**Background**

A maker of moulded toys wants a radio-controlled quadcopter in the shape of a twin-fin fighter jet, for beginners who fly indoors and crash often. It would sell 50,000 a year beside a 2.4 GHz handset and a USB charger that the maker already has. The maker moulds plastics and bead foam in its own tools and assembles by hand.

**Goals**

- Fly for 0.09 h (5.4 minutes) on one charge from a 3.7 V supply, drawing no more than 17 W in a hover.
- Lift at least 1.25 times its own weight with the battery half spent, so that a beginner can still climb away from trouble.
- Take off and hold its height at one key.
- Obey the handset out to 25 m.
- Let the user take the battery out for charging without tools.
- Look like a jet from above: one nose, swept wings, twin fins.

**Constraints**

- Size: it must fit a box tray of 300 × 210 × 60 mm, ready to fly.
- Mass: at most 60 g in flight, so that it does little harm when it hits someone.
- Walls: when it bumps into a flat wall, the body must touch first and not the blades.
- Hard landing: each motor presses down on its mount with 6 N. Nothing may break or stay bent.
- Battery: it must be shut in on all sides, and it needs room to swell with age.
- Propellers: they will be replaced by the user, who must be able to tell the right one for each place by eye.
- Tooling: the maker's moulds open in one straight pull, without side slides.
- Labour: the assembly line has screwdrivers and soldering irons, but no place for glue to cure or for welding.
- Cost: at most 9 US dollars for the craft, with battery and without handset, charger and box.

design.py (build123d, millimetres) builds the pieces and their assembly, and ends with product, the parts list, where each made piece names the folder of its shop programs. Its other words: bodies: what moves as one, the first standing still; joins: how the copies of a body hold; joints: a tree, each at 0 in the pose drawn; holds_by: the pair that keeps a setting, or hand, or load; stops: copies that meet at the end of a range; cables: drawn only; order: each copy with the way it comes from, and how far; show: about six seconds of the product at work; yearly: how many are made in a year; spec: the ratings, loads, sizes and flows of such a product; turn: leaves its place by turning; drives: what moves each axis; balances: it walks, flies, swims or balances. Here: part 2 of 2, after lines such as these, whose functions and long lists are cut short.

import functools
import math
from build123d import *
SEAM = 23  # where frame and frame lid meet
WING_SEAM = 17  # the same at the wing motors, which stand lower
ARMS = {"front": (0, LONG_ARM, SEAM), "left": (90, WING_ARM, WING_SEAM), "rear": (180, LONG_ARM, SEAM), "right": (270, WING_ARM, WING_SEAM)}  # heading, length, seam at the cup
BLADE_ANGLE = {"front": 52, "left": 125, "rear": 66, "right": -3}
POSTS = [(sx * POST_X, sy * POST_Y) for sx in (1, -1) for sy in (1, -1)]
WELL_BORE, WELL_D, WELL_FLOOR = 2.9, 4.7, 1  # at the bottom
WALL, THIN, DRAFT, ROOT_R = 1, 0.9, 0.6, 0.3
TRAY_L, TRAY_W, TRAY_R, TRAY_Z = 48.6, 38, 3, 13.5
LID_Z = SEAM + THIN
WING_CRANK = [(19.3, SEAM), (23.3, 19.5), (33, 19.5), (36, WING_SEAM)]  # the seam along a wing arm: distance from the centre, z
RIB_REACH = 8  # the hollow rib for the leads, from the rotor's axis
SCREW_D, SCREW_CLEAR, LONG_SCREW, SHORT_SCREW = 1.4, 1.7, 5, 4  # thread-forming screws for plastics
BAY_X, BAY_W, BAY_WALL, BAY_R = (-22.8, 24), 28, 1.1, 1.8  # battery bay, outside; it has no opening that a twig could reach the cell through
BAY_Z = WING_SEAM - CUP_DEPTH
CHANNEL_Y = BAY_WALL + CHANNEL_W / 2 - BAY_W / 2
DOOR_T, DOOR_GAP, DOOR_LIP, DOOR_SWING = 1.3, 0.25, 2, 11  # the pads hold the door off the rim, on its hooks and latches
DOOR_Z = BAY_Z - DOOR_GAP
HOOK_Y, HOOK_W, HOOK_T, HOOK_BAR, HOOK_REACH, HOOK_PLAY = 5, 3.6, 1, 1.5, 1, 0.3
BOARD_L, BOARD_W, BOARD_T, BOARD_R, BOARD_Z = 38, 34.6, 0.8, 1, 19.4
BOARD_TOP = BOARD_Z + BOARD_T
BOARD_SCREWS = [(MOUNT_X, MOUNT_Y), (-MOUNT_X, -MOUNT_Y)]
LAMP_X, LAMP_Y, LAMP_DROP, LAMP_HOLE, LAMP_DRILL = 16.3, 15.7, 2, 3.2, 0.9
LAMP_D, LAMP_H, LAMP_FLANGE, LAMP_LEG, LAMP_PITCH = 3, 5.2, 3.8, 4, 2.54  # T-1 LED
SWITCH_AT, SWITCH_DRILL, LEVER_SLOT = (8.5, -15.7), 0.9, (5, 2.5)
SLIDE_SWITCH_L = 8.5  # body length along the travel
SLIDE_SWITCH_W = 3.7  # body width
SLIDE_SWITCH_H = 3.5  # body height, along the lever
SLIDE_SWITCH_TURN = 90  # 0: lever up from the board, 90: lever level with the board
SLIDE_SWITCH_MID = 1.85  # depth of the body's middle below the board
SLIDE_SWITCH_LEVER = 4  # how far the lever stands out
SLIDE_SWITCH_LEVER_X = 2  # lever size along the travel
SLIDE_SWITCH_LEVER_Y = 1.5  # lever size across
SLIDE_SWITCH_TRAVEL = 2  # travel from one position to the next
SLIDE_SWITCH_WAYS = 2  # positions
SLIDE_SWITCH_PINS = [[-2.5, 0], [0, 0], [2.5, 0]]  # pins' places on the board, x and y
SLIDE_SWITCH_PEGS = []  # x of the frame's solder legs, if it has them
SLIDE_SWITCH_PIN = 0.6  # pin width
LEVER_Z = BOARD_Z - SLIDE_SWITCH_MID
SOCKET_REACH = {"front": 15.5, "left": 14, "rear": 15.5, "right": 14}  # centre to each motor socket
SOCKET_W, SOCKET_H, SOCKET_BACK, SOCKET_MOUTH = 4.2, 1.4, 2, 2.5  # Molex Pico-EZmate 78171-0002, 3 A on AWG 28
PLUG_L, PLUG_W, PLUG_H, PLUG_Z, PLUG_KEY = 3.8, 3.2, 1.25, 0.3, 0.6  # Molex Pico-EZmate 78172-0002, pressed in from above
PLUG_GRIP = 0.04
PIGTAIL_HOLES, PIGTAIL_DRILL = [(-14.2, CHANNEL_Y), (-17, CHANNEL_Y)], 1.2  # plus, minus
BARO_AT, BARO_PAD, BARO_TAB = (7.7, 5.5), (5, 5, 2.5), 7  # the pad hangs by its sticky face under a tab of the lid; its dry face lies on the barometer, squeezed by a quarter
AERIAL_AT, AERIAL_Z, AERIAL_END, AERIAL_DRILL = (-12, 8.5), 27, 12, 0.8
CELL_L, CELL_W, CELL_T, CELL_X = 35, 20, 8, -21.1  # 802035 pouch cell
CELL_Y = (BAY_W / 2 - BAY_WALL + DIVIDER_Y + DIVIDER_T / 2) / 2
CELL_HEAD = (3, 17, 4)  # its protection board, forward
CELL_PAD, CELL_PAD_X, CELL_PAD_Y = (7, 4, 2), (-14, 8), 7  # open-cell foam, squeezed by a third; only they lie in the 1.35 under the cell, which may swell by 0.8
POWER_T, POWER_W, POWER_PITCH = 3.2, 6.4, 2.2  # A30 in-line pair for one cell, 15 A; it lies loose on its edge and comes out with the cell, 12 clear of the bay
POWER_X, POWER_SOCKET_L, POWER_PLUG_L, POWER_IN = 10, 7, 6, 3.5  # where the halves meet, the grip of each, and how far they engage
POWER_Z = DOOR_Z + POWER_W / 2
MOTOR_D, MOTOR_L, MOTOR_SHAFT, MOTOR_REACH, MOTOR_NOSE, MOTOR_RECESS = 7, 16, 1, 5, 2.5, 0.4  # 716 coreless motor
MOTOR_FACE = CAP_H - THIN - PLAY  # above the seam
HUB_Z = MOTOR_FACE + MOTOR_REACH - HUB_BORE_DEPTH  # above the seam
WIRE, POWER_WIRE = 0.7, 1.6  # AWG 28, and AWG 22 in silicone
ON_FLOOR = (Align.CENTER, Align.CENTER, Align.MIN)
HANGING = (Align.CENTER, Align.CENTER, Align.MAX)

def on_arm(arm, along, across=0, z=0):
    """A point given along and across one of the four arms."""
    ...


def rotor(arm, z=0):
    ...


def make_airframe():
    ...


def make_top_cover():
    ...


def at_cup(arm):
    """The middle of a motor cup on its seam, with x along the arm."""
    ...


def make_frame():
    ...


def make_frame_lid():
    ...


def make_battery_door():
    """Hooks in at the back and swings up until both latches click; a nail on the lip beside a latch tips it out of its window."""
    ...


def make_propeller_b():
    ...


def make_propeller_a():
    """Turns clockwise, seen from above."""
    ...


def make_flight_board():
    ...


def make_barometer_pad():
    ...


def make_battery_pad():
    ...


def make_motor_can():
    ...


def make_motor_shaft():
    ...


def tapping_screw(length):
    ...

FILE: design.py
def make_cover_screw():
    return tapping_screw(LONG_SCREW)


def make_short_screw():
    return tapping_screw(SHORT_SCREW)


def make_lamp():
    with BuildPart() as lamp:
        Cylinder(LAMP_FLANGE / 2, 1, align=ON_FLOOR)
        Cylinder(LAMP_D / 2, LAMP_H, align=ON_FLOOR)
        fillet(lamp.edges().group_by(Axis.Z)[-1], LAMP_D / 2 - 0.1)
        with GridLocations(LAMP_PITCH, 0, 2, 1):
            Box(0.5, 0.5, LAMP_LEG, align=HANGING)
    return lamp.part


def make_slide_switch_body():
    run = SLIDE_SWITCH_TRAVEL * (SLIDE_SWITCH_WAYS - 1)
    with BuildPart() as body:
        with Locations(Location((0, 0, SLIDE_SWITCH_MID), (SLIDE_SWITCH_TURN, 0, 0))):
            Box(SLIDE_SWITCH_L - 0.4, SLIDE_SWITCH_W - 0.4, SLIDE_SWITCH_H)  # base
            with Locations((0, 0, 0.4)):
                Box(SLIDE_SWITCH_L, SLIDE_SWITCH_W, SLIDE_SWITCH_H - 0.8)  # steel frame folded round it
            with Locations((0, 0, SLIDE_SWITCH_H / 2)):
                Box(SLIDE_SWITCH_LEVER_X + run + 0.2, SLIDE_SWITCH_LEVER_Y + 0.2, 2, mode=Mode.SUBTRACT)
        with Locations(*[(x, y, -1.2) for x, y in SLIDE_SWITCH_PINS]):
            Box(SLIDE_SWITCH_PIN, 0.4, 4)
        for x in SLIDE_SWITCH_PEGS:
            with Locations((x, 0, -1)):
                Box(0.3, 1.1, 4)
    return body.part


def make_slide_switch_lever():
    with BuildPart() as lever:
        with Locations(Location((-SLIDE_SWITCH_TRAVEL * (SLIDE_SWITCH_WAYS - 1) / 2, 0, SLIDE_SWITCH_MID), (SLIDE_SWITCH_TURN, 0, 0))):
            with Locations((0, 0, SLIDE_SWITCH_H / 2 - 0.95)):
                Box(SLIDE_SWITCH_LEVER_X, SLIDE_SWITCH_LEVER_Y, SLIDE_SWITCH_LEVER + 0.95, align=(Align.CENTER, Align.CENTER, Align.MIN))
    return lever.part


def make_motor_socket():
    """Origin on the board. It is open above and toward +x, where the leads leave."""
    with BuildPart() as socket:
        with Locations((-SOCKET_BACK, 0, 0)):
            Box(SOCKET_BACK + SOCKET_MOUTH, SOCKET_W, SOCKET_H, align=(Align.MIN, Align.CENTER, Align.MIN))
        add(make_motor_plug(PLUG_GRIP), mode=Mode.SUBTRACT)
    return socket.part


def make_motor_plug(less=0):
    """Origin as its socket's. The shoulders key it, and take a pull on the leads."""
    with BuildPart() as plug:
        with BuildSketch(Plane.XY.offset(PLUG_Z)):
            with Locations((SOCKET_MOUTH - PLUG_KEY - (PLUG_L - PLUG_KEY) / 2, 0)):
                Rectangle(PLUG_L - PLUG_KEY - less, PLUG_W - less)
            with Locations((SOCKET_MOUTH, 0)):
                Rectangle(PLUG_L / 2, PLUG_W - 2 * PLUG_KEY - less, align=(Align.MAX, Align.CENTER))
        extrude(amount=PLUG_H)
    return plug.part


def make_battery_socket():
    """On the board's pigtail. Origin at its mouth, which faces +x."""
    with BuildPart() as socket:
        Box(POWER_SOCKET_L, POWER_T, POWER_W, align=(Align.MAX, Align.CENTER, Align.CENTER))
        fillet(socket.edges().filter_by(Axis.X), 0.5)
        add(make_battery_plug(PLUG_GRIP), mode=Mode.SUBTRACT)
    return socket.part


def make_battery_plug(less=0):
    """On the cell's leads. Origin at its shoulder; two bevels key its nose."""
    with BuildPart() as plug:
        Box(POWER_IN, POWER_T - 1 - less, POWER_W - 1 - less, align=(Align.MAX, Align.CENTER, Align.CENTER))
        chamfer(plug.edges().filter_by(Axis.X).group_by(Axis.Z)[-1], 0.6)
        with BuildSketch(Plane.YZ):
            RectangleRounded(POWER_T, POWER_W, 0.5)
        extrude(amount=POWER_PLUG_L)
    return plug.part


def make_battery():
    with BuildPart() as cell:
        Box(CELL_L, CELL_W, CELL_T, align=(Align.MIN, Align.CENTER, Align.MIN))
        fillet(cell.edges(), 1.2)
        length, width, thick = CELL_HEAD
        with Locations((CELL_L + length, 0, 0)):
            Box(length + 1.5, width, thick, align=(Align.MAX, Align.CENTER, Align.MIN))
    return cell.part


# ---------------------------------------------------------------- Leads
def laid_wire(corners, radius):
    """Points and directions along a wire that is bent round these corners."""
    with BuildLine() as way:
        FilletPolyline(*corners, radius=radius)
    wire = way.wires()[0]
    steps = math.ceil(wire.length / radius * 1.5)
    return [["frame", [round(v, 2) for v in wire @ (k / steps)], [round(v, 2) for v in wire % (k / steps)]] for k in range(steps + 1)]


def motor_lead(arm, side):
    """From the brush cap round the bottom of the cup, up the rib and along the channel to the plug."""
    _, length, seam = ARMS[arm]
    bend, rear, plug_z = 3.1 * WIRE, seam + MOTOR_FACE - MOTOR_L + MOTOR_RECESS, BOARD_TOP + PLUG_Z + PLUG_H / 2
    rib, low, plug = length - RIB_REACH + 2.2, rear - bend - 0.05, SOCKET_REACH[arm] + SOCKET_MOUTH
    way = [(rib + 2 * bend + 0.1, rear), (rib + 2 * bend + 0.1, low), (rib, low)]
    way += [(rib, seam - 1.5), (WING_CRANK[2][0], seam - 1.5), (WING_CRANK[1][0], seam), (TRAY_W / 2 - WALL, plug_z)] if seam == WING_SEAM else [(rib, plug_z)]
    return laid_wire([on_arm(arm, r, side * (WIRE / 2 + 0.03), z) for r, z in way + [(plug, plug_z)]], bend)


def battery_lead(z):
    """From the protection board round the divider's end into the channel, to the plug."""
    bend, head, y = 3.05 * POWER_WIRE, CELL_X + CELL_L + CELL_HEAD[0], CELL_Y + CELL_HEAD[1] / 2 - POWER_WIRE
    turn = head + bend + 0.1
    return laid_wire([(head, y, z), (turn, y, z), (turn, CHANNEL_Y, z), (POWER_X + POWER_PLUG_L, CHANNEL_Y, z)], bend)


def pigtail(x, z):
    """From the board down through its sleeve and along the channel to the socket."""
    return laid_wire([(x, CHANNEL_Y, BOARD_Z), (x, CHANNEL_Y, z), (POWER_X - POWER_SOCKET_L, CHANNEL_Y, z)], 3.05 * POWER_WIRE)


def aerial():
    return laid_wire([(*AERIAL_AT, BOARD_TOP), (*AERIAL_AT, AERIAL_Z), (AERIAL_END, AERIAL_AT[1], AERIAL_Z)], 5 * WIRE)


def at_motor(arm):
    return at_cup(arm) * Location((0, 0, MOTOR_FACE))


def at_propeller(arm):
    return Location(rotor(arm, ARMS[arm][2] + HUB_Z), (0, 0, BLADE_ANGLE[arm]))


def at_socket(arm):
    return Location(on_arm(arm, SOCKET_REACH[arm], 0, BOARD_TOP), (0, 0, ARMS[arm][0]))


if __name__ == "__main__":
    can, shaft, socket, plug = make_motor_can(), make_motor_shaft(), make_motor_socket(), make_motor_plug()
    propeller_a, propeller_b, lamp, cover_screw, short_screw = make_propeller_a(), make_propeller_b(), make_lamp(), make_cover_screw(), make_short_screw()
    at_switch = Location((*SWITCH_AT, BOARD_Z), (0, 180, 0))
    assembly = Compound(children=[
        Location() * make_frame(),  # Frame-1
        Location() * make_frame_lid(),  # Frame lid-1
        Location() * make_airframe(),  # Airframe-1
        Location() * make_top_cover(),  # Top cover-1
        Location() * make_battery_door(),  # Battery door-1
        *[at_motor(arm) * can for arm in ("front", "rear")],  # Motor A can
        *[at_motor(arm) * shaft for arm in ("front", "rear")],  # Motor A shaft
        *[at_motor(arm) * can for arm in ("left", "right")],  # Motor B can
        *[at_motor(arm) * shaft for arm in ("left", "right")],  # Motor B shaft
        *[at_propeller(arm) * propeller_a for arm in ("front", "rear")],  # Propeller A
        *[at_propeller(arm) * propeller_b for arm in ("left", "right")],  # Propeller B
        Location((0, 0, BOARD_Z)) * make_flight_board(),  # Flight board-1
        Location((*BARO_AT, SEAM - BARO_PAD[2])) * make_barometer_pad(),  # Barometer pad-1
        at_switch * make_slide_switch_body(),  # Switch body-1
        at_switch * make_slide_switch_lever(),  # Switch lever-1
        *[Location((LAMP_X, y, BOARD_Z - LAMP_DROP), (180, 0, 0)) * lamp for y in (LAMP_Y, -LAMP_Y)],  # Blue lamp
        *[Location((-LAMP_X, y, BOARD_Z - LAMP_DROP), (180, 0, 0)) * lamp for y in (LAMP_Y, -LAMP_Y)],  # Red lamp
        *[at_socket(arm) * socket for arm in ARMS],  # Motor socket
        *[at_socket(arm) * plug for arm in ARMS],  # Motor plug
        Location((POWER_X, CHANNEL_Y, POWER_Z)) * make_battery_socket(),  # Battery socket-1
        Location((POWER_X, CHANNEL_Y, POWER_Z)) * make_battery_plug(),  # Battery plug-1
        Location((CELL_X, CELL_Y, TRAY_Z - CELL_T)) * make_battery(),  # Battery-1
        *[Location((x, CELL_Y + y, DOOR_Z)) * make_battery_pad() for x in CELL_PAD_X for y in (CELL_PAD_Y, -CELL_PAD_Y)],  # Battery pad
        *[Location((x, y, LID_Z + WELL_FLOOR)) * cover_screw for x, y in POSTS],  # Cover screw
        *[Location((x, y, BOARD_TOP)) * short_screw for x, y in BOARD_SCREWS],  # Board screw
    ])

HAND = {"front": ("A", 1), "rear": ("A", 2), "left": ("B", 1), "right": ("B", 2)}
PROPELLER, CAN, SHAFT = ({arm: name.format(*HAND[arm]) for arm in ARMS} for name in ("Propeller {}-{}", "Motor {} can-{}", "Motor {} shaft-{}"))
SPIN = {"front": -1, "rear": -1, "left": 1, "right": 1}  # +1: anticlockwise from above
LEAD_COLOURS = {-1: ("red", "blue"), 1: ("white", "black")}
MOTOR = "coreless motor 7 x 16, shaft 1, 3.7 V, 19000 rpm a volt, {}"
SWITCH = "slide switch SPDT, 8.5 x 3.7, 2 mm travel, lever 4, right angle"
POWER_LEADS = {"red": POWER_Z + POWER_PITCH / 2, "black": POWER_Z - POWER_PITCH / 2}
LAMPS = ["Blue lamp-1", "Blue lamp-2", "Red lamp-1", "Red lamp-2"]
UP, DOWN = [0, 0, 1], [0, 0, -1]


def copies(piece, count=4):
    return [f"{piece}-{k + 1}" for k in range(count)]


def spin_all(turns, **more):
    return {**{f"{arm} rotor": SPIN[arm] * 360 * turns[k] for k, arm in enumerate(ARMS)}, **more}


product = {
    "name": "Jet-shaped foam quadcopter",
    "yearly": 50000,
    "pieces": {
        "Airframe": {"folder": "airframe", "material": "foam", "finish": "#f0742c paint"},  # the grade is black EPP bead foam of 45 g a litre (8 g), primed and painted from above
        "Top cover": {"folder": "top_cover", "material": "ABS", "finish": "black plastic"},
        "Frame": {"folder": "frame", "material": "PA6", "finish": "black plastic"},  # fills thin walls, and springs back from a crash
        "Frame lid": {"folder": "frame_lid", "material": "PA6", "finish": "black plastic"},
        "Battery door": {"folder": "battery_door", "material": "PP", "finish": "black plastic"},  # its latches are worked at every charge
        "Propeller A": {"folder": "propeller_a", "material": "PP", "finish": "black plastic"},
        "Propeller B": {"folder": "propeller_b", "material": "PP", "finish": "black plastic"},
        "Flight board": {"folder": "flight_board", "material": "FR4", "finish": "green"},
        "Barometer pad": {"folder": "barometer_pad", "material": "foam", "finish": "dark grey"},
        "Battery pad": {"folder": "battery_pad", "material": "foam", "finish": "dark grey"},
        "Motor A can": {"bought": MOTOR.format("clockwise"), "material": "steel, nickel plated", "finish": "nickel", "grams": 2.7},
        "Motor A shaft": {"bought": MOTOR.format("clockwise"), "material": "stainless steel", "finish": "steel", "grams": 0.15},
        "Motor B can": {"bought": MOTOR.format("anticlockwise"), "material": "steel, nickel plated", "finish": "nickel", "grams": 2.7},
        "Motor B shaft": {"bought": MOTOR.format("anticlockwise"), "material": "stainless steel", "finish": "steel", "grams": 0.15},
        "Switch body": {"bought": SWITCH, "material": "zinc steel", "finish": "zinc steel", "grams": 0.24},
        "Switch lever": {"bought": SWITCH, "material": "pom", "finish": "black plastic", "grams": 0.04},
        "Blue lamp": {"bought": "LED 3", "finish": "blue"},
        "Red lamp": {"bought": "LED 3", "finish": "red"},
        "Motor socket": {"bought": "Molex Pico-EZmate 78171-0002 socket, 2 pins, pitch 1.2, 3 A", "material": "PA6", "finish": "black plastic", "grams": 0.07},
        "Motor plug": {"bought": "Molex Pico-EZmate 78172-0002 plug, 2 pins, 3 A, crimped on the motor's leads", "material": "PA6", "finish": "black plastic", "grams": 0.04},
        "Battery socket": {"bought": "A30 in-line battery socket, 2 pins, keyed, 15 A, on a pigtail of AWG 22", "material": "PA6", "finish": "yellow plastic", "grams": 0.5},
        "Battery plug": {"bought": "A30 in-line battery plug, 2 pins, keyed, 15 A, on the battery's leads", "material": "PA6", "finish": "yellow plastic", "grams": 0.25},
        "Battery": {"bought": "lithium polymer pouch cell 802035, 3.7 V, 500 mAh, 25C, with protection board and thermistor, leads", "material": "cell in aluminium foil", "finish": "aluminium", "grams": 13},
        "Cover screw": {"bought": f"TAPPING {SCREW_D}x{LONG_SCREW}", "finish": "blackened steel"},
        "Board screw": {"bought": f"TAPPING {SCREW_D}x{SHORT_SCREW}"},
    },
    "bodies": {"frame": ["Frame-1"], **{f"{arm} rotor": [SHAFT[arm], PROPELLER[arm]] for arm in ARMS}, "switch lever": ["Switch lever-1"]},
    "joins": [
        ["Frame lid-1", "Frame-1", "snap"],
        ["Battery door-1", "Frame-1", "snap"],
        *[[can, holder, "press"] for can in CAN.values() for holder in ("Frame-1", "Frame lid-1")],
        *[[PROPELLER[arm], SHAFT[arm], "press"] for arm in ARMS],
        *[[part, "Flight board-1", "solder"] for part in [*copies("Motor socket"), *LAMPS, "Switch body-1"]],
        *[[plug, socket, "press"] for plug, socket in zip(copies("Motor plug"), copies("Motor socket"))],  # held by contacts and friction lock
        ["Battery plug-1", "Battery socket-1", "press"],  # the same, and pulled for every charge
        ["Barometer pad-1", "Frame lid-1", "glue"],  # the pads are self-adhesive on one face; this one's looks up, away from the barometer's port
        *[[pad, "Battery-1", "glue"] for pad in copies("Battery pad")],
    ],
    "joints": [
        *[{"name": f"{arm} rotor", "type": "hinge", "on": "frame", "moves": f"{arm} rotor", "at": list(at_motor(arm).position), "axis": UP} for arm in ARMS],
        {"name": "power", "type": "slide", "on": "frame", "moves": "switch lever", "at": [*SWITCH_AT, LEVER_Z], "axis": [-1, 0, 0], "range": [0, SLIDE_SWITCH_TRAVEL], "holds_by": ["Switch lever-1", "Switch body-1"]},
    ],
    "stops": [{"joint": "power", "at": end, "between": ["Switch lever-1", "Switch body-1"]} for end in (0, SLIDE_SWITCH_TRAVEL)],
    # Direct drive, 0.5 mN m an ampere. Full throttle on 3.7 V: 38,000 rpm, 1.2 mN m, 2.6 A, about 22 g of thrust a rotor. With the sag of cell and leads
    # the four lift 84 g on a full cell and 74 g on a half-spent one, against a flying mass of 53 g. Hover: 29,500 rpm, 0.7 mN m, 1.6 A.
    "drives": [{"joint": f"{arm} rotor", "by": [CAN[arm], SHAFT[arm]], "rated": 0.0008, "peak": 0.0012, "speed": 38000 * 6, "brake": False} for arm in ARMS],
    "balances": True,
    # Rails: VBAT, 3.7 V from the cell (12.5 A) through the in-line plug (15 A) and AWG 22 leads to J1: 4.4 A in a hover, 10.4 A at most;
    # VSW, the same behind the power switch (SW1), 40 mA, for the regulator; +3V0 from the regulator (U5), 40 mA, for controller (U1),
    # motion sensor (U2), barometer (U3) and receiver (U4), which all sit on the flight board.
    # Front, left, rear and right motor, 2.6 A at most: MOSFETs Q1 to Q4 (5 A), flywheel diodes D1 to D4 (3 A), sockets J2 to J5 (3 A), two leads in each arm.
    # Shunts R14 to R17 show a jammed rotor: over 0.9 A, read while the MOSFET conducts, for each volt of VBAT times duty, for 0.1 s, the controller stops all four motors.
    # Lamps: 35 mA from VBAT through MOSFET Q5. There are no brakes or encoders.
    # The stop button is on the handset: it takes the gate signals away, as the switch does. Only the battery plug cuts VBAT.
    "cables": [
        *[{"d": WIRE, "finish": f"{colour} plastic", "through": motor_lead(arm, side)} for arm in ARMS for side, colour in zip((1, -1), LEAD_COLOURS[SPIN[arm]])],
        *[{"d": POWER_WIRE, "finish": f"{colour} rubber", "through": battery_lead(z)} for colour, z in POWER_LEADS.items()],
        *[{"d": POWER_WIRE, "finish": f"{colour} rubber", "through": pigtail(x, z)} for (colour, z), (x, _) in zip(POWER_LEADS.items(), PIGTAIL_HOLES)],
        {"d": WIRE, "finish": "white plastic", "through": aerial()},
    ],
    "order": [
        {"put": ["Frame-1"]},
        *[{"put": [CAN[arm], SHAFT[arm]], "from": UP, "travel": 20} for arm in ARMS],
        {"group": "board", "steps": [
            {"put": ["Flight board-1"]},
            {"put": copies("Motor socket"), "from": UP, "travel": 5},
            {"put": LAMPS, "from": DOWN, "travel": 5},
            {"put": ["Switch body-1", "Switch lever-1"], "from": DOWN, "travel": 5},
        ]},
        {"put": ["@board"], "from": UP, "travel": 20},
        {"put": copies("Board screw", 2), "from": UP, "travel": 12},  # then the pigtail's ends go up through their sleeves and are soldered
        {"put": copies("Motor plug"), "from": UP, "travel": 12},
        {"group": "lid", "steps": [{"put": ["Frame lid-1"]}, {"put": ["Barometer pad-1"], "from": DOWN, "travel": 12}]},
        {"put": ["@lid"], "from": UP, "travel": 25},
        {"put": ["Airframe-1"], "from": UP, "travel": 40},
        {"put": ["Top cover-1"], "from": UP, "travel": 28},
        {"put": copies("Cover screw"), "from": UP, "travel": 32},
        {"put": list(PROPELLER.values()), "from": UP, "travel": 28},  # with a finger under the cup
        {"group": "lead", "steps": [{"put": ["Battery socket-1"]}, {"put": ["Battery plug-1"], "from": [1, 0, 0], "travel": 6}]},  # mated in the hand, outside the bay
        {"put": ["@lead"], "from": DOWN, "travel": 16},
        {"group": "cell", "steps": [{"put": ["Battery-1"]}, {"put": copies("Battery pad"), "from": DOWN, "travel": 5}]},
        {"put": ["@cell"], "from": DOWN, "travel": 16},
        {"put": ["Battery door-1"], "turn": {"at": [BAY_X[0] + HOOK_REACH, 0, BAY_Z + HOOK_BAR], "axis": [0, 1, 0], "angle": DOOR_SWING}, "path": [[-HOOK_REACH - 0.5, 0, 0], [0, 0, -12]]},
    ],
    "show": [
        {"move": {"power": SLIDE_SWITCH_TRAVEL}, "seconds": 0.5},
        {"light": True, "seconds": 0.5},
        {"move": spin_all([4, 4, 4, 4]), "seconds": 1.5, "steady": True},
        {"move": spin_all([7, 8, 9, 8]), "seconds": 1.2, "steady": True},
        {"move": spin_all([11, 13, 13, 11]), "seconds": 1.2, "steady": True},
        {"move": spin_all([16, 16, 18, 14]), "seconds": 1.2, "steady": True},
    ],
    "spec": {
        "size": [260, 180, None], "volts": 3.7, "watts": 17, "run_hours": 0.09,
        "grams": 50,
        "loads": [{"on": CAN[arm], "newtons": 6, "way": DOWN} for arm in ("front", "left")],  # a motor's inertia in a hard landing
    },
}
